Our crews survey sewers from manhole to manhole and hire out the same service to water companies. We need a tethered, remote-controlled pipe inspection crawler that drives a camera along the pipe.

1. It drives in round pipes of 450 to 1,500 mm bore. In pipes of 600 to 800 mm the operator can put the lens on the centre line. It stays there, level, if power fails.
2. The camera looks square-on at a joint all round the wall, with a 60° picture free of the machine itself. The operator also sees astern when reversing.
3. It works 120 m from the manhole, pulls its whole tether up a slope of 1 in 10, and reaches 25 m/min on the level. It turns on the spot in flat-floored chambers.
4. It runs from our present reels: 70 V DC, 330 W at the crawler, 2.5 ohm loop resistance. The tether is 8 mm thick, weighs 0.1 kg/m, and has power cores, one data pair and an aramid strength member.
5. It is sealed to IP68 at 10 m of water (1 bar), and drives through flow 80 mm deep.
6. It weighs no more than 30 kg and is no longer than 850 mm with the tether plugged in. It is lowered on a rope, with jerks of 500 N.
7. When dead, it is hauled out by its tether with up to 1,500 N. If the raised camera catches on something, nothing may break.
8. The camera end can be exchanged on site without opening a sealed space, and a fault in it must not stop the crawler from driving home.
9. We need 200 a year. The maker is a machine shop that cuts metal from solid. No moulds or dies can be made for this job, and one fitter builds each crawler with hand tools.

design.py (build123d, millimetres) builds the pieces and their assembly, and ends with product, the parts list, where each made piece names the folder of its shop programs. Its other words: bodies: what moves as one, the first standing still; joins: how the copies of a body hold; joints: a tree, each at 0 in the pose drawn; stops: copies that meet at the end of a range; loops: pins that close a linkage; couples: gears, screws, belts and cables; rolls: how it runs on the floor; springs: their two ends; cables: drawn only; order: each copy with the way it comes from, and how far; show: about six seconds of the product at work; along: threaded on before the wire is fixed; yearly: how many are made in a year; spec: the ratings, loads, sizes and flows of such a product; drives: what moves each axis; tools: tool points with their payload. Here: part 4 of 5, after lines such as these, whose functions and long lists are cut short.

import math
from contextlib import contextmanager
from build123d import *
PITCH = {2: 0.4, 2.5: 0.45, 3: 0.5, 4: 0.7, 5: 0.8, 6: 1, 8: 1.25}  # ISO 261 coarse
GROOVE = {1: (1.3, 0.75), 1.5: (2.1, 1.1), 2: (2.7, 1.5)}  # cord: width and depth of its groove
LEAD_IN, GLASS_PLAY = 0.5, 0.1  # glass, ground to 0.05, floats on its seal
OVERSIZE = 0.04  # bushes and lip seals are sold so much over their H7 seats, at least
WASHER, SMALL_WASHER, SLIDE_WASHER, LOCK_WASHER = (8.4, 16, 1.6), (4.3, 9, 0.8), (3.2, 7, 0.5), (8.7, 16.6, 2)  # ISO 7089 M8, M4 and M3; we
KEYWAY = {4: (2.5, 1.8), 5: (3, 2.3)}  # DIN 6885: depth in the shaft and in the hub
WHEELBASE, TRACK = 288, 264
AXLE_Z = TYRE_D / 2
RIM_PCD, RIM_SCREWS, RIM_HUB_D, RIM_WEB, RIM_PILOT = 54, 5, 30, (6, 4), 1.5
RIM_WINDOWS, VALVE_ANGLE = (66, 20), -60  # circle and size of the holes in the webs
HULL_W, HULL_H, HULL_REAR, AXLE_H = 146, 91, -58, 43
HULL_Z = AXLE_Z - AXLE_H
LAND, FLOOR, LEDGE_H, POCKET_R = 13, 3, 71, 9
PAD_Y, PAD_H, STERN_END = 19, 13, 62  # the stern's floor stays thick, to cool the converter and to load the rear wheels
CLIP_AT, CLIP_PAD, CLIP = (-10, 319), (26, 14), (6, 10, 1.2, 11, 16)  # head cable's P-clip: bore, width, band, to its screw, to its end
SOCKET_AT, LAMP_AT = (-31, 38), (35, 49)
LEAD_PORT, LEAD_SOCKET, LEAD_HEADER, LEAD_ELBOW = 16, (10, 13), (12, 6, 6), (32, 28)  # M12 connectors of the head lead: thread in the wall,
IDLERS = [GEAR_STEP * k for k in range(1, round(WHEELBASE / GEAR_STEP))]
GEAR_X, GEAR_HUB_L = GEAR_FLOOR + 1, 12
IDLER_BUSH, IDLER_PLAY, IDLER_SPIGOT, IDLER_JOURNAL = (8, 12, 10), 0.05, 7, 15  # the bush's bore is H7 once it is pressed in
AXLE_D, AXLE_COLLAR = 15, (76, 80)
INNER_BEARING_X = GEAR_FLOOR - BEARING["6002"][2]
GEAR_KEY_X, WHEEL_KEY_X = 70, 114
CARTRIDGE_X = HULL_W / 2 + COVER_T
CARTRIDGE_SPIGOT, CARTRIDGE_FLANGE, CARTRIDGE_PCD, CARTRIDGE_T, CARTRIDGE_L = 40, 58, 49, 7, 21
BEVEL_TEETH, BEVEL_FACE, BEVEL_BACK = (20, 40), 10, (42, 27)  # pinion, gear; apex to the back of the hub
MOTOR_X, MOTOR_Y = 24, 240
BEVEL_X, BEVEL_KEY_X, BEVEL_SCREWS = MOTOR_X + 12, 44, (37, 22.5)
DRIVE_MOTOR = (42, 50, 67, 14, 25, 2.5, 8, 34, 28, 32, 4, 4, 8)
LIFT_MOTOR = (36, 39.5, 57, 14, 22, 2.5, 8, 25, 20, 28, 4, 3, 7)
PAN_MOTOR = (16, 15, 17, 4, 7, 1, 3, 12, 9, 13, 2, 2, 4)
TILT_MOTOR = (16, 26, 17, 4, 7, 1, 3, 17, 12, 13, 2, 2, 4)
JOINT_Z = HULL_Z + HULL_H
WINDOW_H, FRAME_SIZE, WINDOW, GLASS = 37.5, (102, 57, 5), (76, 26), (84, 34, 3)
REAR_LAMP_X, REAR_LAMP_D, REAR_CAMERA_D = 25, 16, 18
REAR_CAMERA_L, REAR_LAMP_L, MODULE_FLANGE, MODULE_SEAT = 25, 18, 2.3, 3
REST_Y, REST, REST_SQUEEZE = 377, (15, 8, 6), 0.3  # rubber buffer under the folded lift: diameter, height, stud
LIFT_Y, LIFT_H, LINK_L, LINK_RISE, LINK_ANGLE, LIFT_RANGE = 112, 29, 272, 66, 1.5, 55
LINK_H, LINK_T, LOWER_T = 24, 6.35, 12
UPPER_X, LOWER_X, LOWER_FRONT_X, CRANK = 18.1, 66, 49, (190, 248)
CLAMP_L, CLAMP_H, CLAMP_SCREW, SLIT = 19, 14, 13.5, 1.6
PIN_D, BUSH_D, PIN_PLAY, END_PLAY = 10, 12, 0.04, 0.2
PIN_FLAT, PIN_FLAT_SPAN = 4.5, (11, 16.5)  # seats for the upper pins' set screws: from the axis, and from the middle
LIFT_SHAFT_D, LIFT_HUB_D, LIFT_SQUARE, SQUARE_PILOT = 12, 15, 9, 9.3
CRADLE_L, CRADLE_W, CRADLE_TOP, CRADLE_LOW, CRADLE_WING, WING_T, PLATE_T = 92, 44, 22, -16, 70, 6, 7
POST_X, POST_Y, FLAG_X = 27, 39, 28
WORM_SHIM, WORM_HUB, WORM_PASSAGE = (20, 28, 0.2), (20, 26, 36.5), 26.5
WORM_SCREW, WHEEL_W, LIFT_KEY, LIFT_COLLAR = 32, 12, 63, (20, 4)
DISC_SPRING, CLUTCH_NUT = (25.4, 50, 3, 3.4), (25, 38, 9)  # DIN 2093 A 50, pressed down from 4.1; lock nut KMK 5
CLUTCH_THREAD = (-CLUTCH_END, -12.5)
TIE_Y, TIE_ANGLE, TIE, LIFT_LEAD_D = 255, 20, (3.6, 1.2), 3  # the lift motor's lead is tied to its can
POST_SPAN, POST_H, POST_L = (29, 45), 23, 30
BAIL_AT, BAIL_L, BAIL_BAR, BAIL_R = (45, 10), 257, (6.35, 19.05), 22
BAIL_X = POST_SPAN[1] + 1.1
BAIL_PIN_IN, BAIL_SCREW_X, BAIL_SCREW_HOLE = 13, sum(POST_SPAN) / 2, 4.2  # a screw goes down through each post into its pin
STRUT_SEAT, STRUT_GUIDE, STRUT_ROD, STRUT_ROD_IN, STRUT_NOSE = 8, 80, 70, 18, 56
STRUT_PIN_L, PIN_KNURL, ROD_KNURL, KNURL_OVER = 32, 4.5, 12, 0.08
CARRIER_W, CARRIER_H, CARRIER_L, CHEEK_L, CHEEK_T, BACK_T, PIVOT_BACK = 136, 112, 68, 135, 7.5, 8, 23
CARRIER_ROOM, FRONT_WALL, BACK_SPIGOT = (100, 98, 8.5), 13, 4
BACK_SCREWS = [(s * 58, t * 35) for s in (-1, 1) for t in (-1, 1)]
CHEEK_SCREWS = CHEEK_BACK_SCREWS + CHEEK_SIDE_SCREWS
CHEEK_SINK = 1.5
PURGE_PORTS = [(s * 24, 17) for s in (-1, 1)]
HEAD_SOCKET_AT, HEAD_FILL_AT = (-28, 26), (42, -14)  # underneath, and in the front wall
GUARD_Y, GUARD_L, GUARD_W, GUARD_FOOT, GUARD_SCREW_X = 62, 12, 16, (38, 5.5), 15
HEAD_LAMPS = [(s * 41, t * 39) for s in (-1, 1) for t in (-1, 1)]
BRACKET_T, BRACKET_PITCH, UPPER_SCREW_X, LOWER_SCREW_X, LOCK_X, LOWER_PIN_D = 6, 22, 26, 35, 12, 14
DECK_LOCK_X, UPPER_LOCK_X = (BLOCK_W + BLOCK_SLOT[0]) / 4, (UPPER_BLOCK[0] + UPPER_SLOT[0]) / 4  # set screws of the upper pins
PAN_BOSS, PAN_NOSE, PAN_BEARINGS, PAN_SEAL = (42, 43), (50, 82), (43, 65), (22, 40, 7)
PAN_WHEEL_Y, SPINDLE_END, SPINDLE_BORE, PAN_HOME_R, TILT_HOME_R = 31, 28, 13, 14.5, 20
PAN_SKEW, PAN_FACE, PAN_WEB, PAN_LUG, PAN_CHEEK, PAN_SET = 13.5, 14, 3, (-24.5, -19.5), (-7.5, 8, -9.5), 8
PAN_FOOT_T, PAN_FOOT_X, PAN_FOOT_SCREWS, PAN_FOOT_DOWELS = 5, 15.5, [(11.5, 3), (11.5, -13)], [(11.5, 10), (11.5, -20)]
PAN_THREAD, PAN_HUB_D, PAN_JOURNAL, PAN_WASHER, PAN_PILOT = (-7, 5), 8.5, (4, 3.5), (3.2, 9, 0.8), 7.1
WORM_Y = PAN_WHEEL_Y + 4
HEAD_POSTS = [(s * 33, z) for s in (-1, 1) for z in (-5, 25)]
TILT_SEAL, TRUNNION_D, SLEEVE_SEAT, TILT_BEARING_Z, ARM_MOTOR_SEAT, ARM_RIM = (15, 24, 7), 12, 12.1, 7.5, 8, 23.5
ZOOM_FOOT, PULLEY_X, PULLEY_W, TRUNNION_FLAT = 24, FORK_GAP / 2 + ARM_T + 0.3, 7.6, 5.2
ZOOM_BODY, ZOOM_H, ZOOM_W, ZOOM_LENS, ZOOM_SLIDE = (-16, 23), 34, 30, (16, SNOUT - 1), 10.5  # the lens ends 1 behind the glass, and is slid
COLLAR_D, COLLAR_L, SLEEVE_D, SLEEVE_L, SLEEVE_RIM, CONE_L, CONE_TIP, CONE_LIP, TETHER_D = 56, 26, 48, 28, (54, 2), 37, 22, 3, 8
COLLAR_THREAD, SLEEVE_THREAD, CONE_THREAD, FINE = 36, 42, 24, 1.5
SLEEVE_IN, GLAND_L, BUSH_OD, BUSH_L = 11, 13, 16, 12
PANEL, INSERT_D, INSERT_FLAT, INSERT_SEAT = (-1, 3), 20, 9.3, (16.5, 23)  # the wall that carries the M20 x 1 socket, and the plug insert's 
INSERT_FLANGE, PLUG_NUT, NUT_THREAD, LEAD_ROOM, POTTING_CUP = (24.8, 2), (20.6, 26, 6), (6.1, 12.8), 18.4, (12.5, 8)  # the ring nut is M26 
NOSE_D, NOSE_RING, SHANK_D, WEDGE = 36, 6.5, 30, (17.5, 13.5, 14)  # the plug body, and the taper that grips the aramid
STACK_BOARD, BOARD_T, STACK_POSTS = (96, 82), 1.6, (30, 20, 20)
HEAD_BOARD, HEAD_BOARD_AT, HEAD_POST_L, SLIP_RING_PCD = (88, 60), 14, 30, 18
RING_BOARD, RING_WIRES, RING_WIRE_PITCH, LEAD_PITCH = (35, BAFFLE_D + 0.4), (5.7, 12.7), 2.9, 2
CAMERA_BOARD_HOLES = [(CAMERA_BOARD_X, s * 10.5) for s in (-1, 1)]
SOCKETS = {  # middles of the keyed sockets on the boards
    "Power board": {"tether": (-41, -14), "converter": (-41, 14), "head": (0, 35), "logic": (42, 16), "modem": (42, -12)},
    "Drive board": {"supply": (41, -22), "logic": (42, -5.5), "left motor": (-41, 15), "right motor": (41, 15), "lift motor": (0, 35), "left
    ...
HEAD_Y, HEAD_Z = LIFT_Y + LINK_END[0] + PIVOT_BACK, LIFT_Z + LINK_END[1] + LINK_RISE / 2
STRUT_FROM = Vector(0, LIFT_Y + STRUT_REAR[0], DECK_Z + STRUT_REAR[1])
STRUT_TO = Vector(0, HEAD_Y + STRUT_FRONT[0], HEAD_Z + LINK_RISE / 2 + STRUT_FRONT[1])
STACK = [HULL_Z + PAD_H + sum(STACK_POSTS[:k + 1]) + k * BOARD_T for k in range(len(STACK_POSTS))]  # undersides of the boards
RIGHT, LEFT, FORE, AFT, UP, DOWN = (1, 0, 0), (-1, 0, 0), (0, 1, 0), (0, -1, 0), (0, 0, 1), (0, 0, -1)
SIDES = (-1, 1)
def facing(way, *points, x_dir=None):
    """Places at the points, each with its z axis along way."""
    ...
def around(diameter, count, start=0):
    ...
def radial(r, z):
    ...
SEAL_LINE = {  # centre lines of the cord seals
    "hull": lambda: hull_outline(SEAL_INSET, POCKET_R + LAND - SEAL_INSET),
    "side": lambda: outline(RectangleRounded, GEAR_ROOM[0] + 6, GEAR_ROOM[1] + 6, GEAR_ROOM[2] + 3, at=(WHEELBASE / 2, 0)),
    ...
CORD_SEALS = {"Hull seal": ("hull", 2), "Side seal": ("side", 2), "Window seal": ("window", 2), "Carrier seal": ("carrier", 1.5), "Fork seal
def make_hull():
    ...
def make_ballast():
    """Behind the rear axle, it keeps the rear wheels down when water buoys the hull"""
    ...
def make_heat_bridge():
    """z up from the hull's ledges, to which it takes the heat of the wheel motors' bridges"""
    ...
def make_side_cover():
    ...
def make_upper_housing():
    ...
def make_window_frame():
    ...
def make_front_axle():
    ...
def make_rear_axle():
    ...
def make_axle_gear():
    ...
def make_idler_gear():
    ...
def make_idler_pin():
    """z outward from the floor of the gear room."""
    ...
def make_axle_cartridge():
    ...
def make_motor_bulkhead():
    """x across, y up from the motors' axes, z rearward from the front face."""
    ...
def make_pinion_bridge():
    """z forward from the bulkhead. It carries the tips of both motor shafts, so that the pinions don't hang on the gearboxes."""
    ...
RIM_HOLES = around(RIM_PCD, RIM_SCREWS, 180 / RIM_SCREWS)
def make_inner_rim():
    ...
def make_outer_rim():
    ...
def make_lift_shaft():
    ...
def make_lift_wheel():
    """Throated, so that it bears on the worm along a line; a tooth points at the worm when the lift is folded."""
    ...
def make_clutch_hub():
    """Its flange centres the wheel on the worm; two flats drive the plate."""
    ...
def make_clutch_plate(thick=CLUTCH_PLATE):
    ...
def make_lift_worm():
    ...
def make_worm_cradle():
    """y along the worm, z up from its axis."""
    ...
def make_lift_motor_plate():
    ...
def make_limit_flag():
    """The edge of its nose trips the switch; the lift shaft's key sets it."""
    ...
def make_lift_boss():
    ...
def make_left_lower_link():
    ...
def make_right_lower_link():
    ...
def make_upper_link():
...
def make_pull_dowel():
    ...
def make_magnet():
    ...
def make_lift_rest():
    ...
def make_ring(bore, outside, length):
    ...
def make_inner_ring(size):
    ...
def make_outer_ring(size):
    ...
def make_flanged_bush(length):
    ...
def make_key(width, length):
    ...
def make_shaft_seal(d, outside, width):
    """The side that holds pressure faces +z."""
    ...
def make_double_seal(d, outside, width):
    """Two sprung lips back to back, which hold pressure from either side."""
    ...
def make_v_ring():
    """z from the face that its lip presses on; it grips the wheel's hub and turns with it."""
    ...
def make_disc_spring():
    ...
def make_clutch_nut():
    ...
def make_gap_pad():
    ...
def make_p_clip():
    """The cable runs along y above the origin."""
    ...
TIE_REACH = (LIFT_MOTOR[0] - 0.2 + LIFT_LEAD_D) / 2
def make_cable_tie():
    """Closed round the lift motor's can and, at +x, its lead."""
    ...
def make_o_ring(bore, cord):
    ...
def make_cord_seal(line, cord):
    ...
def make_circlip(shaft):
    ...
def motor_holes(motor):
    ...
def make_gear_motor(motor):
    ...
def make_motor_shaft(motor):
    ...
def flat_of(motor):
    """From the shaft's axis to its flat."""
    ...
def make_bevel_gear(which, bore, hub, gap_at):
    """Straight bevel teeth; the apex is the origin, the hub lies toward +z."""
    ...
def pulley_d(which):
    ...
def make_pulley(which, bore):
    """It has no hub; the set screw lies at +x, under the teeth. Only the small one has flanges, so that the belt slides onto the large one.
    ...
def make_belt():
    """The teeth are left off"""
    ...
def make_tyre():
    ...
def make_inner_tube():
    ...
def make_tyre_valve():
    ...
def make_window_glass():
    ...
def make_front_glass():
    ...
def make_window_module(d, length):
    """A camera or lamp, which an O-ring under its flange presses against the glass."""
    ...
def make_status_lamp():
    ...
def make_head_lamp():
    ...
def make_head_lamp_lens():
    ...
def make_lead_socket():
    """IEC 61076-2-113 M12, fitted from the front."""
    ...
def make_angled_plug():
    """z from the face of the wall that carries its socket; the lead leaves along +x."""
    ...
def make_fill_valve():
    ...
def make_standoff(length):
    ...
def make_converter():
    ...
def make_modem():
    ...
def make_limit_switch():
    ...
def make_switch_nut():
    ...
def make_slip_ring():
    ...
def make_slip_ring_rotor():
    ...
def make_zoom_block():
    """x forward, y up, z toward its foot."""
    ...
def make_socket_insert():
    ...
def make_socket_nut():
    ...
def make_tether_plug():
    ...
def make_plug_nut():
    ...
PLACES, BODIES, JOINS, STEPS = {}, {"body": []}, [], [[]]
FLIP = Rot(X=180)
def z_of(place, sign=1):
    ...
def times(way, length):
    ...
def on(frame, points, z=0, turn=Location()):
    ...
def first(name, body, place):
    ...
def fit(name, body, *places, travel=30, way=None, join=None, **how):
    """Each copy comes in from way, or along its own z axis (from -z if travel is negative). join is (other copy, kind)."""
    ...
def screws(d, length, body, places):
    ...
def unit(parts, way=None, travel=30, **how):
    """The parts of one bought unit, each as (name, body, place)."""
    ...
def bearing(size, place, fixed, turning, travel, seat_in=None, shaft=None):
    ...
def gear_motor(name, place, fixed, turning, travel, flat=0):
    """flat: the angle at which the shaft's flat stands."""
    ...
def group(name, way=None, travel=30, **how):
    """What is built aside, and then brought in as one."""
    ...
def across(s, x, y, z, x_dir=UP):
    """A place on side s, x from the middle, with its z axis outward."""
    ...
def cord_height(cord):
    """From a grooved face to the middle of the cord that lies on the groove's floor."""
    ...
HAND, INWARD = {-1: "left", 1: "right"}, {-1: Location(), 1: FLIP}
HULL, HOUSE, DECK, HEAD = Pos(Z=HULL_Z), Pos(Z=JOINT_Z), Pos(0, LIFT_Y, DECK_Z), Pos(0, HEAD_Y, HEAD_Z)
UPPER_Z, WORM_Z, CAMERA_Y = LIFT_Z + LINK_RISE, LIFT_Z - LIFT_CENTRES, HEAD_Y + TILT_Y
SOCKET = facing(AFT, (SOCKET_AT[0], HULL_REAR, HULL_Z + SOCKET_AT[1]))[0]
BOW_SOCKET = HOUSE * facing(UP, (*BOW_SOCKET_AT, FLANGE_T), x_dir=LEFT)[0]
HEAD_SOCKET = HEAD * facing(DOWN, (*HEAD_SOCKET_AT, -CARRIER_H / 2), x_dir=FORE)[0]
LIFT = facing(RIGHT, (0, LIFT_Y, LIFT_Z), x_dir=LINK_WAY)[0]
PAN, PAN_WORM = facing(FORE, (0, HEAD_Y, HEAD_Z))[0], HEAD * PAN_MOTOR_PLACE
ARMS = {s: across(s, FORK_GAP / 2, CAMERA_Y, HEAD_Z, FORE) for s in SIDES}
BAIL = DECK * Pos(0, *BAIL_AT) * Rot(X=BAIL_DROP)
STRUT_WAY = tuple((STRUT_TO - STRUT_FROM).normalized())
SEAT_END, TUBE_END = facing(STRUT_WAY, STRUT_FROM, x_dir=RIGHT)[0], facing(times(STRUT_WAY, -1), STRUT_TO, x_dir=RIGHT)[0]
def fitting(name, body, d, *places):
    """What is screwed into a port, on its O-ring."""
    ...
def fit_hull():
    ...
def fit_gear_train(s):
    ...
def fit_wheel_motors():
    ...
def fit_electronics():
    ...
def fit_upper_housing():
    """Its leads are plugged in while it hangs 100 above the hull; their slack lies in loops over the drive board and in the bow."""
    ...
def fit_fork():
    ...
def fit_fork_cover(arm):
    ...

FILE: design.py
def fit_head():
    first("Carrier", "carrier", HEAD)
    for y, travel in zip(PAN_BEARINGS, (-45, 20)):
        bearing("6904", PAN * Pos(Z=y), "carrier", "fork", travel, seat_in="Carrier-1")
    fit("Pan seal", "carrier", PAN * Pos(Z=PAN_NOSE[1] - PAN_SEAL[2] - LEAD_IN), join=("Carrier-1", "press"))
    for lamp in facing(FORE, *[(x, HEAD_Y + CARRIER_L, HEAD_Z + z) for x, z in HEAD_LAMPS]):
        fit("O-ring 16x1", "carrier", lamp * Pos(Z=cord_height(1)), travel=10)
        unit([("Head lamp", "carrier", lamp), ("Head lamp lens", "carrier", lamp)], FORE, 90)
    fitting("Lead socket", "carrier", LEAD_PORT, HEAD_SOCKET)
    fitting("Fill valve", "carrier", 10, *facing(FORE, (HEAD_FILL_AT[0], HEAD_Y + CARRIER_L, HEAD_Z + HEAD_FILL_AT[1])))
    guard = HEAD * Pos(HEAD_SOCKET_AT[0], GUARD_Y, -CARRIER_H / 2) * FLIP
    fit("Lead guard", "carrier", guard)
    screws(3, 10, "carrier", on(guard, [(s * GUARD_SCREW_X, 0) for s in SIDES], GUARD_FOOT[1]))
    fit("Purge screw", "carrier", *on(HEAD, PURGE_PORTS, CARRIER_H / 2))
    with group("fork", FORE, 130):
        fit_fork()
    fit("Key 4x10", "fork", PAN * key_place(20, 4, PAN_WHEEL_Y + 6), path=[times(UP, 6), times(AFT, 45)])
    with group("pan wheel", AFT, 40):
        wheel = first("Pan wheel", "fork", PAN * Pos(Z=WORM_Y))
        fit("Magnet", "fork", PAN * Pos(0, -PAN_HOME_R, PAN_WHEEL_Y), travel=-10, join=(wheel, "glue"))
    fit("Circlip", "fork", PAN * Pos(Z=PAN_WHEEL_Y - 1.2), travel=-25, join=("Pan spindle-1", "snap"))
    with group("pan drive", path=[times(Plane(PAN_WORM).x_dir, 2.8), times(AFT, 55)]):
        first("Pan bracket", "carrier", PAN_WORM)
        face = PAN_WORM * Pos(Z=PAN_FACE) * FLIP
        gear_motor("Pan motor", face, "carrier", "pan worm", 20)
        screws(2, 6, "carrier", on(face, motor_holes(PAN_MOTOR), PAN_WEB))
        fit("Thrust washer", "pan worm", face * Pos(Z=PAN_WEB), path=[times(z_of(PAN_WORM), -10), times(AFT, 30)])
        fit("Pan worm", "pan worm", PAN_WORM, path=[times(z_of(PAN_WORM), -8.7), times(AFT, 30)])
        fit("Set screw M2.5x3", "pan worm", PAN_WORM * radial(flat_of(PAN_MOTOR) + 3, PAN_SET), travel=10)
        fit("Pan steady", "carrier", PAN_WORM, travel=-20, join=("Pan bracket-1", "press"))
    fit("Dowel 3x10", "carrier", *[HEAD * hole * Pos(Z=PAN_FOOT_T - 10) for hole in facing(AFT, *PAN_DOWEL_HOLES)], travel=55, join=("Carrier-1", "press"))
    screws(3, 10, "carrier", [HEAD * hole * Pos(Z=PAN_FOOT_T) for hole in facing(AFT, *PAN_FOOT_HOLES)])
    board = facing(AFT, (0, HEAD_Y + WALL_Y - HEAD_POST_L, HEAD_Z), x_dir=RIGHT)[0]
    fit(f"Standoff {HEAD_POST_L}", "carrier", *on(board, HEAD_POSTS, -HEAD_POST_L), travel=55)
    with group("head board", AFT, 50):
        first("Head board", "carrier", board)
        unit([("Slip ring", "carrier", board * FLIP), ("Slip ring rotor", "fork", board * FLIP)], FORE, 10)
        screws(2, 4, "carrier", on(board, around(SLIP_RING_PCD, 2), BOARD_T))
    JOINS.append(["Slip ring rotor-1", "Pan spindle-1", "press"])
    screws(3, 6, "carrier", on(board, HEAD_POSTS, BOARD_T))
    fit_fork_cover(ARMS[-1])  # once the rotor's lead is drawn through the spindle and plugged into the fork board
    back = facing(AFT, (0, HEAD_Y, HEAD_Z), x_dir=RIGHT)[0]
    fit("Carrier seal", "carrier", back * Pos(Z=cord_height(1.5) - BACK_T))
    fit("Back plate", "carrier", HEAD, way=AFT)
    screws(4, 12, "carrier", on(back, BACK_SCREWS, -4.2))
    for s in SIDES:
        cheek = across(s, CARRIER_W / 2, HEAD_Y, HEAD_Z, FORE)
        fit("Cheek", "carrier", cheek)
        screws(3, 12, "carrier", on(cheek, CHEEK_SCREWS, CHEEK_T - CHEEK_SINK))
    for name, x, level in (("Lower bracket", LOWER_SCREW_X, -LINK_RISE / 2), ("Upper bracket", UPPER_SCREW_X, LINK_RISE / 2)):
        fit(name, "carrier", HEAD * Pos(Z=level), way=AFT)
        screws(5, 12, "carrier", on(back * Pos(Y=level), bracket_screws(x), BRACKET_T))
        if level < 0:
            fit("Lower pin", "carrier", LIFT * Pos(X=LINK_L), travel=90)
            screws(4, 6, "carrier", on(HEAD, [(s * LOCK_X, -PIVOT_BACK) for s in SIDES], (LOWER_PIN_D - PIN_PLAY - LINK_RISE) / 2 + 6))

def fit_links():
    with group("strut", path=[times(STRUT_WAY, 0.1), times(UP, 40)]):
        first("Strut seat", "strut seat", SEAT_END)
        fit("Strut rod", "strut seat", SEAT_END * Pos(Z=STRUT_GUIDE - STRUT_ROD_IN), join=("Strut seat-1", "press"))
        fit("Assist spring", "strut seat", SEAT_END * Pos(Z=STRUT_SEAT), travel=130)
        fit("Strut tube", "strut tube", TUBE_END, travel=-65)
    fit("Strut pin", "body", across(1, -STRUT_PIN_L / 2, *tuple(STRUT_FROM)[1:]), travel=-40, join=("Deck block-1", "press"))
    with group("head", FORE, 40):
        fit_head()
    fit("Strut pin", "carrier", across(1, -STRUT_PIN_L / 2, *tuple(STRUT_TO)[1:]), travel=-40, join=("Upper bracket-1", "press"))
    upper = Pos(Z=LINK_RISE) * LIFT
    for s in SIDES:
        with group(f"{HAND[s]} upper link", UP):
            link = first("Upper link", "upper links", upper * Pos(Z=s * (UPPER_X + LINK_T / 2) - LINK_T / 2))
            fit("Short bush", "upper links", *on(upper, [(0, 0), (LINK_L, 0)], s * UPPER_X, INWARD[s]), join=(link, "press"))
    for body, along, x, length in (("body", 0, DECK_LOCK_X, 6), ("carrier", LINK_L, UPPER_LOCK_X, 12)):
        pin = facing(RIGHT, (upper * Pos(X=along)).position)[0]
        fit("Upper pin", body, pin, travel=55)
        fit(f"Set screw M3x{length}", body, *[pin * radial(PIN_FLAT + length, s * x) for s in SIDES], travel=15)
    for s in SIDES:
        out, inward = (s, 0, 0), INWARD[s]
        for body, along in (("body", 0), ("carrier", LINK_L)):
            fit("Pivot cap", body, upper * Pos(along, 0, s * UPPER_PIN_END) * inward * FLIP, travel=10)
        with group(f"{HAND[s]} lower link", out):
            link = first(f"{HAND[s].title()} lower link", "lower links", LIFT * Pos(Z=s * LOWER_X))
            fit("Long bush", "lower links", LIFT * Pos(LINK_L, 0, s * LOWER_FRONT_X) * inward, join=(link, "press"))
        screws(4, 12, "lower links", [LIFT * facing(FORE, (-CLAMP_SCREW, CLAMP_H / 2, s * (LOWER_X + LOWER_T / 2)))[0]])
        JOINS.append([link, "Lift shaft-1", "clamp"])
        fit("Pivot cap", "carrier", LIFT * Pos(LINK_L, 0, s * LOWER_PIN_END) * inward * FLIP)
    with group("bail", UP):
        first("Bail", "bail", BAIL)
        fit("Short bush", "bail", *[BAIL * across(s, BAIL_X, 0, 0) * FLIP for s in SIDES], join=("Bail-1", "press"))
    ends = [DECK * across(s, BAIL_PIN_END, *BAIL_AT) for s in SIDES]
    fit("Bail pin", "body", *ends)
    fit("Button screw M4x16", "body", *on(DECK, [(s * BAIL_SCREW_X, BAIL_AT[0]) for s in SIDES], POST_H))
    fit("Pivot cap", "body", *ends)


def fit_wheel(s, end, y):
    body, out = f"{HAND[s]} {end} wheel", (s, 0, 0)
    hub = across(s, 0, y, AXLE_Z)
    middle = hub * Pos(Z=TRACK / 2)
    outer = middle * Rot(Z=VALVE_ANGLE - (y > 0) * 360 / RIM_SCREWS)
    fit("Wheel key", body, hub * key_place(AXLE_D, 5, WHEEL_KEY_X), travel=10)
    with group(body, out, 45):
        rim = first("Inner rim", body, middle * FLIP)
        fit("V-ring", body, hub * Pos(Z=CARTRIDGE_X + CARTRIDGE_L), travel=-15, join=(rim, "press"))
        _, tube, valve = unit([(name, body, outer) for name in ("Tyre", "Inner tube", "Tyre valve")], out, 70)
        JOINS.append([valve, tube, "glue"])  # vulcanised in by the tube's maker
        fit("Outer rim", body, outer, travel=45)
        screws(5, 10, body, on(outer, RIM_HOLES, RIM_WEB[1]))
    fit("Lock washer", body, middle * Pos(Z=RIM_WEB[1]))
    screws(8, 16, body, [middle * Pos(Z=RIM_WEB[1] + LOCK_WASHER[2])])


def fit_plugs():
    """The tether is threaded through cone, sleeve and body, then potted and soldered in the open, and drawn back with ferrule and insert. Only nut, sleeve and cone turn."""
    fit("Angled plug", "body", BOW_SOCKET, travel=12)
    fit("Angled plug", "carrier", HEAD_SOCKET)
    fit("O-ring 42.5x2", "body", SOCKET * Pos(Z=COLLAR_L + cord_height(2)))
    with group("tether plug", AFT, 40):
        body = first("Plug body", "body", SOCKET)
        fit("Strain ferrule", "body", SOCKET * Pos(Z=WEDGE_Z), travel=-55, join=(body, "press"))
        fit("Tether plug", "body", SOCKET * Pos(Z=INSERT_SEAT[0]), travel=-30)
        fit("Plug nut", "body", SOCKET * Pos(Z=INSERT_SEAT[0] - INSERT_FLANGE[1] - PLUG_NUT[2]), travel=-20)
        fit("O-ring 33x1.5", "body", SOCKET * Pos(Z=NOSE_RING), in_place="opened")
        fit("Plug sleeve", "body", SOCKET * Pos(Z=COLLAR_L), travel=60)
        fit("Washer M8", "body", SOCKET * Pos(Z=SHANK_END))
        fit("Cable bush", "body", SOCKET * Pos(Z=SHANK_END + (CONE_FLOOR - BUSH_L) / 2))
        fit("Washer M8", "body", SOCKET * Pos(Z=SHANK_END + CONE_FLOOR - WASHER[2]))
        fit("Plug cone", "body", SOCKET * Pos(Z=SHANK_END))


def key_place(shaft, width, z):
    """Where a key lies on the floor of its keyway, on the +x side of a shaft along z."""
    return radial(shaft / 2 - KEYWAY[width][0], z)


fit_hull()
for hand in SIDES:
    fit_gear_train(hand)
fit_wheel_motors()
fit_electronics()
fit_upper_housing()
fit_links()
for hand in SIDES:
    fit_wheel(hand, "rear", 0)
    fit_wheel(hand, "front", WHEELBASE)
fit_plugs()


def copies(name, piece):
    return [place * piece for place in PLACES[name]]


if __name__ == "__main__":
    assembly = Compound(children=[
        *copies("Hull", make_hull()),  # Hull
        *copies("O-ring 38x2", make_o_ring(38, 2)),  # O-ring 38x2
        *copies("Socket collar", make_socket_collar()),  # Socket collar
        *copies("O-ring 20x1.5", make_o_ring(20, 1.5)),  # O-ring 20x1.5
        *copies("Tether socket", make_socket_insert()),  # Tether socket
        *copies("Socket nut", make_socket_nut()),  # Socket nut
        *copies("O-ring 10x1", make_o_ring(10, 1)),  # O-ring 10x1
        *copies("Pressure lamp", make_status_lamp()),  # Pressure lamp
        *copies("Lead socket", make_lead_socket()),  # Lead socket
        *copies("Fill valve", make_fill_valve()),  # Fill valve
        *copies("P-clip", make_p_clip()),  # P-clip
        *copies("Washer M4", make_ring(*SMALL_WASHER)),  # Washer M4
        *copies("Cap screw M4x10", make_cap_screw(4, 10)),  # Cap screw M4x10
        *copies("Ballast", make_ballast()),  # Ballast
        *copies("Bearing 6002 outer ring", make_outer_ring("6002")),  # Bearing 6002 outer ring
        *copies("Bearing 6002 inner ring", make_inner_ring("6002")),  # Bearing 6002 inner ring
        *copies("Rear axle", make_rear_axle()),  # Rear axle
        *copies("Key 5x10", make_key(5, 10)),  # Key 5x10
        *copies("Axle gear", make_axle_gear()),  # Axle gear
        *copies("Shim", make_ring(AXLE_D, 21, 1)),  # Shim
        *copies("Front axle", make_front_axle()),  # Front axle
        *copies("Spacer ring", make_ring(AXLE_D, 20, INNER_BEARING_X - MOTOR_X - BEVEL_BACK[1])),  # Spacer ring
        *copies("Key 5x12", make_key(5, 12)),  # Key 5x12
        *copies("Bevel gear", make_bevel_gear(1, AXLE_D, 30, 0.5)),  # Bevel gear
        *copies("Set screw M4x5", make_set_screw(4, 5)),  # Set screw M4x5
        *copies("Idler pin", make_idler_pin()),  # Idler pin
        *copies("Idler gear", make_idler_gear()),  # Idler gear
        *copies("Idler bush", make_ring(IDLER_BUSH[0], IDLER_BUSH[1] + OVERSIZE, IDLER_BUSH[2])),  # Idler bush
        *copies("Side cover", make_side_cover()),  # Side cover
        *copies("Side seal", make_cord_seal(*CORD_SEALS["Side seal"])),  # Side seal
        *copies("Cap screw M4x16", make_cap_screw(4, 16)),  # Cap screw M4x16
        *copies("Axle cartridge", make_axle_cartridge()),  # Axle cartridge
        *copies("Axle seal", make_shaft_seal(AXLE_D, 26, 7)),  # Axle seal
        *copies("O-ring 37x1.5", make_o_ring(37, 1.5)),  # O-ring 37x1.5
        *copies("Cap screw M4x12", make_cap_screw(4, 12)),  # Cap screw M4x12
        *copies("Motor bulkhead", make_motor_bulkhead()),  # Motor bulkhead
        *copies("Wheel motor", make_gear_motor(DRIVE_MOTOR)),  # Wheel motor
        *copies("Wheel motor shaft", make_motor_shaft(DRIVE_MOTOR)),  # Wheel motor shaft
        *copies("Bevel pinion", make_bevel_gear(0, DRIVE_MOTOR[6], 22, 0)),  # Bevel pinion
        *copies("Set screw M4x8", make_set_screw(4, 8)),  # Set screw M4x8
        *copies("Pinion bridge", make_pinion_bridge()),  # Pinion bridge
        *copies("Dowel 4x16", make_dowel(4, 16)),  # Dowel 4x16
        *copies("Bearing 688 outer ring", make_outer_ring("688")),  # Bearing 688 outer ring
        *copies("Bearing 688 inner ring", make_inner_ring("688")),  # Bearing 688 inner ring
        *copies("Cap screw M4x35", make_cap_screw(4, 35)),  # Cap screw M4x35
        *copies("Pull dowel", make_pull_dowel()),  # Pull dowel
        *copies("Cap screw M5x16", make_cap_screw(5, 16)),  # Cap screw M5x16
        *copies("Converter", make_converter()),  # Converter
        *copies("Cap screw M3x10", make_cap_screw(3, 10)),  # Cap screw M3x10
        *copies("Standoff 30", make_standoff(30)),  # Standoff 30
        *copies("Power board", make_power_board()),  # Power board
        *copies("Standoff 20", make_standoff(20)),  # Standoff 20
        *copies("Modem", make_modem()),  # Modem
        *copies("Heat bridge", make_heat_bridge()),  # Heat bridge
        *copies("Gap pad", make_gap_pad()),  # Gap pad
        *copies("Drive board", make_drive_board()),  # Drive board
        *copies("Cap screw M3x6", make_cap_screw(3, 6)),  # Cap screw M3x6
        *copies("Hull seal", make_cord_seal(*CORD_SEALS["Hull seal"])),  # Hull seal
        *copies("Upper housing", make_upper_housing()),  # Upper housing
        *copies("Clutch hub", make_clutch_hub()),  # Clutch hub
        *copies("Lift wheel", make_lift_wheel()),  # Lift wheel
        *copies("Clutch plate", make_clutch_plate()),  # Clutch plate
        *copies("Disc spring", make_disc_spring()),  # Disc spring
        *copies("Clutch nut", make_clutch_nut()),  # Clutch nut
        *copies("Limit flag", make_limit_flag()),  # Limit flag
        *copies("Lift shaft", make_lift_shaft()),  # Lift shaft
        *copies("Key 5x63", make_key(5, LIFT_KEY)),  # Key 5x63
        *copies("Lift circlip", make_circlip(LIFT_HUB_D)),  # Lift circlip
        *copies("Set screw M4x6", make_set_screw(4, 6)),  # Set screw M4x6
        *copies("Bearing 6901 outer ring", make_outer_ring("6901")),  # Bearing 6901 outer ring
        *copies("Bearing 6901 inner ring", make_inner_ring("6901")),  # Bearing 6901 inner ring
        *copies("Lift boss", make_lift_boss()),  # Lift boss
        *copies("Lift seal", make_double_seal(LIFT_SHAFT_D, 22, 7)),  # Lift seal
        *copies("O-ring 21x1.5", make_o_ring(21, 1.5)),  # O-ring 21x1.5
        *copies("Worm cradle", make_worm_cradle()),  # Worm cradle
        *copies("Lift worm", make_lift_worm()),  # Lift worm
        *copies("Bearing 7000 outer ring", make_outer_ring("7000")),  # Bearing 7000 outer ring
        *copies("Bearing 7000 inner ring", make_inner_ring("7000")),  # Bearing 7000 inner ring
        *copies("Bearing 7001 outer ring", make_outer_ring("7001")),  # Bearing 7001 outer ring
        *copies("Bearing 7001 inner ring", make_inner_ring("7001")),  # Bearing 7001 inner ring
        *copies("Worm shim", make_ring(*WORM_SHIM)),  # Worm shim
        *copies("Lift motor plate", make_lift_motor_plate()),  # Lift motor plate
        *copies("Lift motor", make_gear_motor(LIFT_MOTOR)),  # Lift motor
        *copies("Lift motor shaft", make_motor_shaft(LIFT_MOTOR)),  # Lift motor shaft
        *copies("Cap screw M3x12", make_cap_screw(3, 12)),  # Cap screw M3x12
        *copies("Cable tie", make_cable_tie()),  # Cable tie
        *copies("Limit switch", make_limit_switch()),  # Limit switch
        *copies("Switch nut", make_switch_nut()),  # Switch nut
        *copies("O-ring 18x1", make_o_ring(18, 1)),  # O-ring 18x1
        *copies("Rear camera", make_window_module(REAR_CAMERA_D, REAR_CAMERA_L)),  # Rear camera
        *copies("O-ring 16x1", make_o_ring(16, 1)),  # O-ring 16x1
        *copies("Rear lamp", make_window_module(REAR_LAMP_D, REAR_LAMP_L)),  # Rear lamp
        *copies("Window seal", make_cord_seal(*CORD_SEALS["Window seal"])),  # Window seal
        *copies("Window glass", make_window_glass()),  # Window glass
        *copies("Window frame", make_window_frame()),  # Window frame
        *copies("Cap screw M3x8", make_cap_screw(3, 8)),  # Cap screw M3x8
        *copies("Lift rest", make_lift_rest()),  # Lift rest
        *copies("Deck block", make_deck_block()),  # Deck block
        *copies("Cap screw M5x12", make_cap_screw(5, 12)),  # Cap screw M5x12
        *copies("Strut seat", make_strut_seat()),  # Strut seat
        *copies("Strut rod", make_strut_rod()),  # Strut rod
        *copies("Assist spring", make_assist_spring()),  # Assist spring
        *copies("Strut tube", make_strut_tube()),  # Strut tube
        *copies("Strut pin", make_strut_pin()),  # Strut pin
        *copies("Carrier", make_carrier()),  # Carrier
        *copies("Bearing 6904 outer ring", make_outer_ring("6904")),  # Bearing 6904 outer ring
        *copies("Bearing 6904 inner ring", make_inner_ring("6904")),  # Bearing 6904 inner ring
        *copies("Pan seal", make_double_seal(*PAN_SEAL)),  # Pan seal
        *copies("Head lamp", make_head_lamp()),  # Head lamp
        *copies("Head lamp lens", make_head_lamp_lens()),  # Head lamp lens
        *copies("Lead guard", make_lead_guard()),  # Lead guard
        *copies("Purge screw", make_button_screw(6)),  # Purge screw
        *copies("Fork base", make_fork_base()),  # Fork base
        *copies("Pan spindle", make_pan_spindle()),  # Pan spindle
        *copies("Fork seal", make_cord_seal(*CORD_SEALS["Fork seal"])),  # Fork seal
        *copies("Dowel 3x12", make_dowel(3, 12)),  # Dowel 3x12
        *copies("Fork arm", make_fork_arm()),  # Fork arm
        *copies("Cable arm", make_cable_arm()),  # Cable arm
        *copies("Fork board", make_fork_board()),  # Fork board
        *copies("Bearing 6801 outer ring", make_outer_ring("6801")),  # Bearing 6801 outer ring
        *copies("Bearing 6801 inner ring", make_inner_ring("6801")),  # Bearing 6801 inner ring
        *copies("Tilt seal", make_double_seal(*TILT_SEAL)),  # Tilt seal
        *copies("Camera shell", make_camera_shell()),  # Camera shell
        *copies("Cable cap", make_cable_cap()),  # Cable cap
        *copies("Seal sleeve", make_seal_sleeve()),  # Seal sleeve
        *copies("Magnet", make_magnet()),  # Magnet
        *copies("O-ring 61x1.5", make_o_ring(61, 1.5)),  # O-ring 61x1.5
        *copies("Lead sleeve", make_ring(6, 8.3, 17)),  # Lead sleeve
        *copies("Drive cap", make_drive_cap()),  # Drive cap
        *copies("Zoom block", make_zoom_block()),  # Zoom block
        *copies("Camera board", make_camera_board()),  # Camera board
        *copies("Laser", make_dowel(4, 10)),  # Laser
        *copies("Lamp ring", make_lamp_ring()),  # Lamp ring
        *copies("Cap screw M2x5", make_cap_screw(2, 5)),  # Cap screw M2x5
        *copies("Lens seal", make_cord_seal(*CORD_SEALS["Lens seal"])),  # Lens seal
        *copies("Front glass", make_front_glass()),  # Front glass
        *copies("Camera bezel", make_camera_bezel()),  # Camera bezel
        *copies("Cap screw M2x6", make_cap_screw(2, 6)),  # Cap screw M2x6
        *copies("Tilt slide", make_tilt_slide()),  # Tilt slide
        *copies("Washer M3", make_ring(*SLIDE_WASHER)),  # Washer M3
        *copies("Tilt motor", make_gear_motor(TILT_MOTOR)),  # Tilt motor
        *copies("Tilt motor shaft", make_motor_shaft(TILT_MOTOR)),  # Tilt motor shaft
        *copies("Camera pulley", make_pulley(1, 12)),  # Camera pulley
        *copies("Set screw M3x6", make_set_screw(3, 6)),  # Set screw M3x6
        *copies("Motor pulley", make_pulley(0, TILT_MOTOR[6])),  # Motor pulley
        *copies("Set screw M3x4", make_set_screw(3, 4)),  # Set screw M3x4
        *copies("Tilt belt", make_belt()),  # Tilt belt
        *copies("Tilt bridge", make_tilt_bridge()),  # Tilt bridge
        *copies("Bearing 683 outer ring", make_outer_ring("683")),  # Bearing 683 outer ring
        *copies("Bearing 683 inner ring", make_inner_ring("683")),  # Bearing 683 inner ring
        *copies("Arm seal", make_cord_seal(*CORD_SEALS["Arm seal"])),  # Arm seal
        *copies("Fork cover", make_fork_cover()),  # Fork cover
        *copies("Countersunk screw M3x25", make_countersunk_screw(25)),  # Countersunk screw M3x25
        *copies("Countersunk screw M3x12", make_countersunk_screw(12)),  # Countersunk screw M3x12
        *copies("Key 4x10", make_key(4, 10)),  # Key 4x10
        *copies("Pan wheel", make_pan_wheel()),  # Pan wheel
        *copies("Circlip", make_circlip(20)),  # Circlip
        *copies("Pan bracket", make_pan_bracket()),  # Pan bracket
        *copies("Pan motor", make_gear_motor(PAN_MOTOR)),  # Pan motor
        *copies("Pan motor shaft", make_motor_shaft(PAN_MOTOR)),  # Pan motor shaft
        *copies("Thrust washer", make_ring(*PAN_WASHER)),  # Thrust washer
        *copies("Pan worm", make_pan_worm()),  # Pan worm
        *copies("Set screw M2.5x3", make_set_screw(2.5, 3)),  # Set screw M2.5x3
        *copies("Pan steady", make_pan_steady()),  # Pan steady
        *copies("Dowel 3x10", make_dowel(3, 10)),  # Dowel 3x10
        *copies("Head board", make_head_board()),  # Head board
        *copies("Slip ring", make_slip_ring()),  # Slip ring
        *copies("Slip ring rotor", make_slip_ring_rotor()),  # Slip ring rotor
        *copies("Cap screw M2x4", make_cap_screw(2, 4)),  # Cap screw M2x4
        *copies("Carrier seal", make_cord_seal(*CORD_SEALS["Carrier seal"])),  # Carrier seal
        *copies("Back plate", make_back_plate()),  # Back plate
        *copies("Cheek", make_cheek()),  # Cheek
        *copies("Lower bracket", make_lower_bracket()),  # Lower bracket
        *copies("Lower pin", make_lower_pin()),  # Lower pin
        *copies("Cap screw M4x6", make_cap_screw(4, 6)),  # Cap screw M4x6
        *copies("Upper bracket", make_upper_bracket()),  # Upper bracket
        *copies("Upper link", make_upper_link()),  # Upper link
        *copies("Short bush", make_flanged_bush(7)),  # Short bush
        *copies("Upper pin", make_upper_pin()),  # Upper pin
        *copies("Set screw M3x12", make_set_screw(3, 12)),  # Set screw M3x12
        *copies("Pivot cap", make_pivot_cap()),  # Pivot cap
        *copies("Left lower link", make_left_lower_link()),  # Left lower link
        *copies("Long bush", make_flanged_bush(10)),  # Long bush
        *copies("Right lower link", make_right_lower_link()),  # Right lower link
        *copies("Bail", make_bail()),  # Bail
        *copies("Bail pin", make_bail_pin()),  # Bail pin
        *copies("Button screw M4x16", make_button_screw(16)),  # Button screw M4x16
        *copies("Wheel key", make_key(5, 12)),  # Wheel key
        *copies("Inner rim", make_inner_rim()),  # Inner rim
        *copies("V-ring", make_v_ring()),  # V-ring
        *copies("Tyre", make_tyre()),  # Tyre
        *copies("Inner tube", make_inner_tube()),  # Inner tube
        *copies("Tyre valve", make_tyre_valve()),  # Tyre valve
        *copies("Outer rim", make_outer_rim()),  # Outer rim
        *copies("Cap screw M5x10", make_cap_screw(5, 10)),  # Cap screw M5x10
        *copies("Lock washer", make_ring(*LOCK_WASHER)),  # Lock washer
        *copies("Cap screw M8x16", make_cap_screw(8, 16)),  # Cap screw M8x16
        *copies("Angled plug", make_angled_plug()),  # Angled plug
        *copies("Plug body", make_plug_body()),  # Plug body
        *copies("O-ring 33x1.5", make_o_ring(33, 1.5)),  # O-ring 33x1.5
        *copies("Tether plug", make_tether_plug()),  # Tether plug
        *copies("Plug nut", make_plug_nut()),  # Plug nut
        *copies("Strain ferrule", make_strain_ferrule()),  # Strain ferrule
        *copies("O-ring 42.5x2", make_o_ring(42.5, 2)),  # O-ring 42.5x2
        *copies("Plug sleeve", make_plug_sleeve()),  # Plug sleeve
        *copies("Washer M8", make_ring(*WASHER)),  # Washer M8
        *copies("Cable bush", make_ring(TETHER_D, BUSH_OD, BUSH_L)),  # Cable bush
        *copies("Plug cone", make_plug_cone()),  # Plug cone
    ])


def thread(male, d, pitch, start, end):
    return {"male": male, "d": d, "pitch": pitch, "from": list(start), "to": list(end)}


def axial(male, d, pitch, z0, z1, at=(0, 0)):
    return thread(male, d, pitch, (*at, z0), (*at, z1))


def made(material, finish, *names, **more):
    return {name: {"folder": name.lower().replace(" ", "_"), "material": material, "finish": finish, **more} for name in names}


def bought(what, material, finish, grams, *threads, **more):
    return {"bought": what, "material": material, "finish": finish, "grams": grams, **({"threads": list(threads)} if threads else {}), **more}


def standard(what, finish="stainless steel"):
    return {"bought": what, "finish": finish}


def motor_unit(name, what, motor, grams, shaft_grams):
    holes = [axial(False, motor[11], PITCH[motor[11]], 0, -motor[12], at) for at in motor_holes(motor)]
    return {name: bought(what, "steel", "steel", grams, *holes), name + " shaft": bought(what, "steel C45", "steel", shaft_grams)}


def hinge(name, on_body, moves, at, axis, travel=None, **more):
    return {"name": name, "type": "hinge", "on": on_body, "moves": moves, "at": list(at), "axis": list(axis), **({"range": list(travel)} if travel else {}), **more}


def cable(d, finish, *runs):
    """Each run is a body and the points that the cable has on it; a point may carry its direction."""
    return {"d": d, "finish": finish, "through": [[body, list(p[:3]), *([list(p[3])] if len(p) > 3 else [])] for body, *points in runs for p in points]}


def two_leads(d, apart, run, pitch=LEAD_PITCH):
    """Plus and minus of a lamp or laser, side by side, at the pitch of their plug."""
    body, *points = run
    return [cable(d, finish, [body, *[(*(Vector(p[:3]) + Vector(apart) * s * pitch / 2), *p[3:]) for p in points]]) for s, finish in zip(SIDES, ("red plastic", "black plastic"))]


ALUMINIUM, STAINLESS, BLUE = "aluminium 6061-T6", "stainless steel 304", "#0a62d0 anodised aluminium"
SHAFT_STEEL = "stainless steel 420"
TYRE_NAME = "pneumatic tyre 200 x 72 on a 4 inch rim, block tread, with inner tube and bent valve"
SLIP_RING_NAME = "capsule slip ring 12.4 mm with flange, 12 ways, 2 A, with rubber drive bush"
HEAD_LAMP_NAME = "sealed LED lamp M16 x 1, 12 V, 10 W, with O-ring"
SOCKET_NAME = "circular panel socket M20 x 1 with flat, key and nut, 7 pins, potted, 250 V, 5 A"
PLUG_NAME = "keyed push-in plug insert 20 mm with flat and ring nut M26 x 1, 7 contacts, potted, 250 V, 5 A"
BEARING_NAME = {"6904": "ball bearing 6904-2RS, 20 x 37 x 9", "7000": "angular contact ball bearing 7000, 10 x 26 x 8", "7001": "angular contact ball bearing 7001, 12 x 28 x 8"}
RING_GRAMS = {"6904": (25, 12), "7000": (13, 6), "7001": (14, 7)}
WHEEL_JOINTS = [f"{HAND[s]} {end} wheel" for s in SIDES for end in ("rear", "front")]

PIECES = {
    **made(ALUMINIUM, BLUE, "Side cover", "Upper housing", "Axle cartridge", "Lift boss", "Carrier", "Back plate", "Cheek", "Fork base", "Fork arm", "Cable arm", "Fork cover", "Camera shell", "Cable cap", "Drive cap", "Lead guard"),
    **made(ALUMINIUM, BLUE, "Hull", threads=[thread(False, COLLAR_THREAD, FINE, *[(SOCKET_AT[0], HULL_REAR + y, SOCKET_AT[1]) for y in (GROOVE[2][1], LAND)])]),
    **made(ALUMINIUM, BLUE, "Socket collar", threads=[axial(True, COLLAR_THREAD, FINE, -3, -LAND), axial(False, SLEEVE_THREAD, FINE, COLLAR_L - GROOVE[2][1], 13)]),
    **made(ALUMINIUM, "aluminium", "Motor bulkhead", "Pinion bridge", "Inner rim", "Outer rim", "Lift motor plate", "Pan bracket", "Heat bridge", "Tilt slide", "Tilt bridge"),
    **made(ALUMINIUM, "aluminium", "Worm cradle", threads=[axial(False, 5, 0.5, CRADLE_TOP, CRADLE_TOP - WING_T, (s * FLAG_X, 0)) for s in SIDES]),
    **made(ALUMINIUM, "black anodised aluminium", "Strut seat", "Strut tube"),
    **made("spring steel", "black paint", "Assist spring"),
    **made(SHAFT_STEEL, "stainless steel", "Front axle", "Rear axle", "Lift shaft", "Pan spindle", "Seal sleeve"),
    **made(STAINLESS, "stainless steel", "Window frame", "Left lower link", "Right lower link", "Upper link", "Bail", "Deck block", "Upper bracket", "Lower bracket", "Strut pin", "Strut rod", "Camera bezel", "Strain ferrule"),
    **{name: made(STAINLESS, "stainless steel", name, threads=[axial(False, 6, PITCH[6], s * end, s * (end - CAP_THREAD[1] - 2)) for s in SIDES])[name] for name, end in (("Upper pin", UPPER_PIN_END), ("Lower pin", LOWER_PIN_END))},
    **made(STAINLESS, "stainless steel", "Bail pin", threads=[axial(False, 6, PITCH[6], 0, -CAP_THREAD[1] - 2)]),
    **made(STAINLESS, "stainless steel", "Pivot cap", threads=[axial(True, 6, PITCH[6], -2, -CAP_THREAD[1])]),
    **made(STAINLESS, "stainless steel", "Plug sleeve", threads=[axial(True, SLEEVE_THREAD, FINE, -3, -SLEEVE_IN)]),

    **made(STAINLESS, "stainless steel", "Plug body", threads=[axial(False, PLUG_NUT[1], 1, *NUT_THREAD), axial(True, CONE_THREAD, FINE, SHANK_END + 3, SHANK_END + GLAND_L)]),
    **made(STAINLESS, "stainless steel", "Plug cone", threads=[axial(False, CONE_THREAD, FINE, 0, CONE_FLOOR - 3)]),
    **made("alloy steel 42CrMo4", "steel", "Axle gear", "Idler gear", "Idler pin", "Lift worm", "Pan worm", "Clutch plate"),
    **made("alloy steel 42CrMo4", "steel", "Clutch hub", threads=[axial(True, CLUTCH_NUT[0], FINE, *CLUTCH_THREAD)]),
    **made("steel C45", "blackened steel", "Limit flag", "Ballast"),
    **made("phosphor bronze", "bronze", "Pan wheel", "Pan steady"),
    **made("FR4", "green", "Power board", "Drive board", "Head board", "Fork board", "Camera board", "Lamp ring"),
    **{name: standard("ISO4762 " + name.split()[-1]) for name in PLACES if name.startswith("Cap screw")},
    **{name: standard("ISO10642 " + name.split()[-1]) for name in PLACES if name.startswith("Countersunk screw")},
    **{name: standard("ISO4026 " + name.split()[-1]) for name in PLACES if name.startswith("Set screw")},
    **{name: standard("ISO2338 " + name.split()[-1]) for name in PLACES if name.startswith("Dowel")},
    **{name: standard("ORING " + name.split()[-1], "black rubber") for name in PLACES if name.startswith("O-ring")},
    **{name: standard("BEARING " + name.split()[1], "steel") for name in PLACES if name.startswith("Bearing")},
    **{f"Bearing {size} {ring} ring": bought(what, "bearing steel 100Cr6", "steel", grams) for size, what in BEARING_NAME.items() for ring, grams in zip(("outer", "inner"), RING_GRAMS[size])},
    "Magnet": standard("MAGNET 6x3", "nickel"),
    "Button screw M4x16": standard("ISO7380 M4x16"),
    "Washer M3": standard("ISO7089 M3"),
    "Washer M4": standard("ISO7089 M4"),
    "Washer M8": standard("ISO7089 M8"),
    "Lock washer": bought("wedge-lock washer pair for M8, 8.7 x 16.6 x 2, stainless", "stainless steel 316", "stainless steel", 2.4),
    "Thrust washer": bought("large washer M3, 3.2 x 9 x 0.8, steel, ISO 7093", "steel", "steel", 0.35),
    "Switch nut": standard("ISO4035 M5x0.5"),
    "Purge screw": bought("sealing button head screw M4 x 6 with O-ring, stainless", STAINLESS, "stainless steel", 1, axial(True, 4, PITCH[4], 0, -6)),
    "Key 5x10": bought("parallel key DIN6885 A 5 x 5 x 10, steel C45", "steel C45", "steel", 1.8),
    "Key 5x12": bought("parallel key DIN6885 A 5 x 5 x 12, steel C45", "steel C45", "steel", 2.1),
    "Key 5x63": bought("parallel key DIN6885 A 5 x 5 x 63, steel C45", "steel C45", "steel", 12.1),
    "Wheel key": bought("parallel key DIN6885 A 5 x 5 x 12, stainless A4", "stainless steel 316", "stainless steel", 2.1),
    "Key 4x10": bought("parallel key DIN6885 A 4 x 4 x 10, steel C45", "steel C45", "steel", 1.1),
    "Shim": bought("shim ring 15 x 21 x 1, steel, DIN 988", "steel", "steel", 1.3),
    "Spacer ring": bought("bearing spacer ring 15 x 20 x 3, steel", "steel", "steel", 3.2),
    "Circlip": bought("shaft circlip DIN 471 20 x 1.2, groove 19 x 1.3", "spring steel", "blackened steel", 1.3, flexible=True),
    "Lift circlip": bought("shaft circlip DIN 471 15 x 1, groove 14.3 x 1.1", "spring steel", "blackened steel", 0.7, flexible=True),
    "Disc spring": bought("disc spring 50 x 25.4 x 3, series A, 4.1 high when free, 12 kN at 3.3", "spring steel", "blackened steel", 34.3),
    "Clutch nut": bought("slotted lock nut KMK 5 with locking insert, M25 x 1.5, 38 x 9", "steel", "steel", 40, axial(False, CLUTCH_NUT[0], FINE, 0, CLUTCH_NUT[2])),
    "Gap pad": bought("thermal gap pad 18 x 28 x 3, silicone, 3 W/mK, adhesive on one side", "silicone", "grey rubber", 2),
    "Worm shim": bought("shim ring 20 x 28 x 0.2, steel, DIN 988", "steel", "steel", 0.5),
    "Pull dowel": bought("hardened pull dowel 5 m6 x 16 with M3 thread, DIN 7979", "bearing steel 100Cr6", "steel", 2.1),
    "Lift rest": bought("rubber stop buffer 15 x 8 with stud M4 x 6, NBR", "NBR rubber", "black rubber", 4, axial(True, 4, PITCH[4], 0, -REST[2])),
    "Idler bush": bought("sintered bronze bush 8 x 12 x 10", "sintered bronze", "bronze", 4.2),
    "Short bush": bought("flanged plain bush 10 x 12 x 7, flange 18, acetal, bore E10 once pressed in", "POM", "grey plastic", 0.6),
    "Long bush": bought("flanged plain bush 10 x 12 x 10, flange 18, acetal, bore E10 once pressed in", "POM", "grey plastic", 0.7),
    "Axle seal": bought("pressure shaft seal 15 x 26 x 7, type BABSL, 5 bar, stainless spring, nbr", "NBR rubber", "black rubber", 4),
    "V-ring": bought("V-ring seal VA-30, nbr", "NBR rubber", "black rubber", 2),
    "Lift seal": bought("rotary shaft seal 12 x 22 x 7, type DC with two short lips on stainless springs, 3 bar, nbr", "NBR rubber", "black rubber", 3),
    "Pan seal": bought("rotary shaft seal 22 x 40 x 7, type DC with two short lips on stainless springs, 3 bar, nbr", "NBR rubber", "black rubber", 10),
    "Tilt seal": bought("rotary shaft seal 15 x 24 x 7, type DC with two short lips on stainless springs, 3 bar, nbr", "NBR rubber", "black rubber", 3),
    **{name: bought(f"O-ring {cord} mm cord, {round(SEAL_LINE[line]().wire().length)} mm round, NBR", "NBR rubber", "black rubber", round(SEAL_LINE[line]().wire().length * cord ** 2 / 1000, 1)) for name, (line, cord) in CORD_SEALS.items()},
    "Lead sleeve": bought("cable sleeve 6 x 8 x 17, silicone", "silicone", "black rubber", 0.5),
    "P-clip": bought("nylon P-clip 6 mm, 10 wide, M4, black", "PA6", "black plastic", 0.65, flexible=True),
    "Cable tie": bought("cable tie 3.6 x 200, nylon, 180 N", "PA6", "black plastic", 0.8, flexible=True),
    "Cable bush": bought("gland sealing bush 8 x 16 x 12, NBR", "NBR rubber", "black rubber", 2),
    **motor_unit("Wheel motor", "planetary gear motor 42 mm, 24 V, 73 W, 105:1, 102 rpm, 4.8 N m, encoder, long shaft", DRIVE_MOTOR, 690, 16),
    **motor_unit("Lift motor", "planetary gear motor 36 mm, 24 V, 100:1, 60 rpm, 3 N m, encoder, long shaft", LIFT_MOTOR, 409, 13),
    **motor_unit("Pan motor", "planetary gear motor 16 mm, 12 V, 400 rpm, 0.05 N m, encoder", PAN_MOTOR, 32, 1),
    **motor_unit("Tilt motor", "planetary gear motor 16 mm, 12 V, 15 rpm, 0.3 N m, encoder, slip clutch, long shaft", TILT_MOTOR, 42, 1),
    "Bevel pinion": bought("straight bevel gear, module 1.5, 20 teeth, D bore 8, hardened steel", "steel C45", "steel", 60, thread(False, 4, PITCH[4], (11, 0, BEVEL_SCREWS[0]), (flat_of(DRIVE_MOTOR), 0, BEVEL_SCREWS[0]))),
    "Bevel gear": bought("straight bevel gear, module 1.5, 40 teeth, bore 15 with keyway, hardened steel", "steel C45", "steel", 165, thread(False, 4, PITCH[4], (15, 0, BEVEL_SCREWS[1]), (9.8, 0, BEVEL_SCREWS[1]))),
    "Lift wheel": bought("throated worm wheel, module 1.5, 40 teeth, for a single-start right-hand worm of 18, no hub, bore 30 H7, CuSn12Ni", "phosphor bronze", "bronze", 226),
    "Motor pulley": bought("timing pulley GT2, 20 teeth, 6 mm belt, bore 3, no hub", ALUMINIUM, "aluminium", 2.5, thread(False, 3, PITCH[3], (pulley_d(0) / 2, 0, PULLEY_W / 2), (1.5, 0, PULLEY_W / 2))),
    "Camera pulley": bought("timing pulley GT2, 40 teeth, 6 mm belt, bore 12, no hub, no flanges", ALUMINIUM, "aluminium", 7, thread(False, 3, PITCH[3], (pulley_d(1) / 2, 0, PULLEY_W / 2), (6, 0, PULLEY_W / 2))),
    "Tilt belt": bought("timing belt round-tooth 2 mm, 6 wide, endless, 180 long, 90 teeth", "rubber", "black rubber", 1.5, flexible=True),
    "Tyre": bought(TYRE_NAME, "rubber", "black rubber", 500),
    "Inner tube": bought(TYRE_NAME, "butyl rubber", "black rubber", 100, flexible=True),
    "Tyre valve": bought(TYRE_NAME, "brass", "brass", 9),
    "Window glass": bought("toughened glass 84 x 34 x 3, round ends, ground to 0.05 in thickness", "glass", "clear", 19),
    "Front glass": bought("sapphire window 44 x 3, ground to 0.05 in thickness", "glass", "clear", 18),
    "Rear camera": bought("bullet camera 18 mm, 12 V, 1 W, video out", ALUMINIUM, "black plastic", 14),
    "Rear lamp": bought("LED lamp 16 mm, 12 V, 3 W", ALUMINIUM, "white plastic", 8),
    "Pressure lamp": bought("sealed panel LED lamp M10 x 1, 12 V, red and green", "PC", "#e0102a plastic", 6, axial(True, 10, 1, 0, -14)),
    "Head lamp": bought(HEAD_LAMP_NAME, ALUMINIUM, "aluminium", 11, axial(True, 16, 1, 0, -FRONT_WALL)),
    "Head lamp lens": bought(HEAD_LAMP_NAME, "glass", "clear", 1, light=True),
    "Laser": bought("laser diode module 4 x 10, 3.3 V, 650 nm, 1 mW", "brass", "brass", 0.7),
    "Zoom block": bought("zoom camera block 1080p, 10x, 12 V, 3 W", "PC", "black plastic", 85, *[axial(False, 2, PITCH[2], -ZOOM_W / 2, 4 - ZOOM_W / 2, at) for at in CAMERA_BOARD_HOLES]),
    "Slip ring": bought(SLIP_RING_NAME, ALUMINIUM, "black anodised aluminium", 12, *[axial(False, 2, PITCH[2], 0, 2.5, at) for at in around(SLIP_RING_PCD, 2)]),
    "Slip ring rotor": bought(SLIP_RING_NAME, "rubber", "black rubber", 2),
    "Limit switch": bought("inductive proximity switch M5 x 0.5, 12 V, 1.5 mm, normally closed, NPN open collector without pull-up", STAINLESS, "stainless steel", 3, axial(True, 5, 0.5, 0, -20)),
    "Converter": bought("DC-DC converter, quarter brick with base plate and screw terminals, 36 to 75 V in, 24 V out, 400 W", ALUMINIUM, "black plastic", 85),
    "Modem": bought("two-wire Ethernet modem with two video inputs, 12 V, 4 W", "FR4", "green plastic", 45),
    "Lead socket": bought("sealed M12 panel socket, Y-coded, 4 x 6 A and 4 signal contacts, 30 V, front mount M16 x 1.5, potted, keyed header at its back, IP68", "brass", "nickel", 24, axial(True, LEAD_PORT, FINE, 0, -LEAD_SOCKET[0]), axial(False, 12, 1, LEAD_SOCKET[1], LEAD_SOCKET[1] - 8)),
    "Angled plug": bought("angled plug of a moulded M12 lead, Y-coded, 4 x 6 A and 4 signal contacts, 30 V, IP68", "TPU", "black plastic", 17, axial(True, 12, 1, LEAD_SOCKET[1], LEAD_SOCKET[1] - 7)),
    "Fill valve": bought("tank valve 8V1 with cap and O-ring, M10 x 1", "brass", "brass", 16, axial(True, 10, 1, 0, -8)),
    **{f"Standoff {n}": bought(f"brass hexagon standoff M3 x {n}, male and female", "brass", "brass", round(0.22 * n, 1), axial(True, 3, PITCH[3], 0, -6), axial(False, 3, PITCH[3], n, n - 7)) for n in (20, 30)},
    "Tether socket": bought(SOCKET_NAME, "zinc", "nickel", 21, axial(True, INSERT_D, 1, GROOVE[1.5][1], 15)),
    "Socket nut": bought(SOCKET_NAME, "brass", "nickel", 2.4, axial(False, INSERT_D, 1, 0, 2)),
    "Tether plug": bought(PLUG_NAME, "zinc", "nickel", 20),
    "Plug nut": bought(PLUG_NAME, "brass", "nickel", 9, axial(True, PLUG_NUT[1], 1, 0, PLUG_NUT[2])),
}

JOINTS, COUPLES = [], []
for n, hand in enumerate(SIDES):
    side = HAND[hand]
    train = [(f"{side} rear wheel", f"Axle gear-{2 * n + 1}", 0), *[(f"{side} idler {k}", f"Idler gear-{len(IDLERS) * n + k}", y) for k, y in enumerate(IDLERS, 1)], (f"{side} front wheel", f"Axle gear-{2 * n + 2}", WHEELBASE)]
    JOINTS += [hinge(body, "body", body, (hand * GEAR_X, y, AXLE_Z), RIGHT) for body, _, y in reversed(train)]
    JOINTS.append(hinge(f"{side} motor shaft", "body", f"{side} motor shaft", (hand * MOTOR_X, MOTOR_Y, AXLE_Z), FORE))
    COUPLES += [{"follows": a[0], "drive": b[0], "ratio": -1, "between": [a[1], b[1]]} for a, b in reversed(list(zip(train, train[1:])))]
    COUPLES.append({"follows": f"{side} motor shaft", "drive": f"{side} front wheel", "ratio": hand * BEVEL_TEETH[1] / BEVEL_TEETH[0], "between": [f"Bevel pinion-{n + 1}", f"Bevel gear-{n + 1}"]})


def plug(board, name, above=10, ahead=0):
    """Where a lead leaves its plug on a board; in the head, from the carrier's back face."""
    at = PLACES[board][0] * Pos(*SOCKETS[board][name]) * Pos(ahead, 0, BOARD_T + above)
    return tuple(at.position - (HEAD.position if board in ("Head board", "Fork board", "Camera board") else Vector()))


def slack(x):
    """The loop of a lead from the rear window, over the drive board."""
    return [(x, 15, 192), (x, 40, 194), (x, 52, 183), (x, 40, 172), (x, 10, 171), (x, -5, 166)]


def in_head(body, *points):
    return [body, *[(*(HEAD.position + Vector(p[:3])), *p[3:]) for p in points]]


# Supply: the reel sends 70 V down two doubled cores of the tether (120 m, 2 mm2 a pole; 2.5 ohm when warm, with the reel's slip rings).
#   At 330 W 55 V arrive; the converter works down to 36 V.
#   The drive board reads the tether's voltage, and its current from a shunt on the power board. It holds the wheel motors back so that the whole draw stays within 330 W, and also below 45 V. The reel's emergency stop cuts the supply, and with it every drive.
#   70 V: tether socket, 10 A fuse and surge diode on the power board, then the converter and the 12 V step-down
#   24 V, 16.7 A at most: converter to the drive board
#   12 V for the head alone, 5.2 A at most: the power board's step-down switches off and retries from 6.2 A on, and has a 6.3 A fuse behind it; the head board fuses the slip ring's 12 V with 1 A
#   the drive board makes its own 12 V, 2 A, which also feeds the modem, and 3.3 V; the head board its own 3.3 V, 2 A
#   the head's branch of the bus hangs on two 120 ohm resistors, so with a crushed lead or a flooded head the crawler still drives, lowers its lift and sees astern
# Drive board: left and right wheel motor, 4.5 A rated and 7 A peak, each on a bridge of four 35 A transistors with two 10 A Schottky diodes and a shunt, with its encoder in the same lead
#   crawling at 40 % duty a bridge loses 1.9 W rated and 3.7 W at the peak, through gap pad and heat bridge to the hull, at about 12 K/W
#   lift motor, 1 A rated, on a DRV8871 limited to 0.95 A, with its encoder; there is no brake, as the worm holds and the bridges short the wheel motors
#   two open-collector limit switches on inputs that the controller pulls up to 3.3 V; they also find the lift again after its clutch has slipped; inclinometer and 30 bar pressure sensor on the board; rear lamps and pressure lamp on low-side switches
# Modem: data pair of the tether, video of both cameras, and the RS-485 bus of both controllers, whose watchdogs stop the drives when data is lost
#   drive board and head board each clamp the bus with an SM712 TVS array at its socket
# Head board: pan motor and, through the slip ring, tilt motor, 0.4 A rated, each on a DRV8871 limited to 0.58 A, with their encoders; four lamps, 3.3 A, each on a low-side switch
#   the head's pressure sensor, which also works the pressure lamp over the bus; the Hall switch that finds pan's home by the magnet in the pan wheel
# Fork board: parts the slip ring's lead to tilt motor and, through the left trunnion, to the camera board
#   its Hall switch finds tilt's home by the magnet in the cable cap, behind the slip clutch, at every start and each time the camera passes it
# Camera board: parts that lead to zoom block (3 W), lamp ring (2.6 W) and both lasers, each with a plug of its own
# Tether socket and lead sockets are potted and sit on O-rings, so that hull and head keep their nitrogen with the plugs off.
BLACK, RED, GREY = "black rubber", "red plastic", "grey plastic"
TETHER_AT, HEADER_L = (SOCKET_AT[0], HULL_Z + SOCKET_AT[1]), LEAD_SOCKET[0] + LEAD_HEADER[2]
WINDOW_Z, MODEM_Z, PAD_Z = JOINT_Z + WINDOW_H, STACK[1] + 8, HULL_Z + PAD_H
TIE_X, TIE_H = around(2 * TIE_REACH, 1, TIE_ANGLE)[0]
IN_TIE = [(TIE_X, TIE_Y + s * 2 * TIE[0], WORM_Z + TIE_H, FORE) for s in SIDES]
IN_CLIP = [(CLIP_AT[0], CLIP_AT[1] + s * 0.8 * CLIP[1], PAD_Z + CLIP[0] / 2 + CLIP[2], FORE) for s in SIDES]
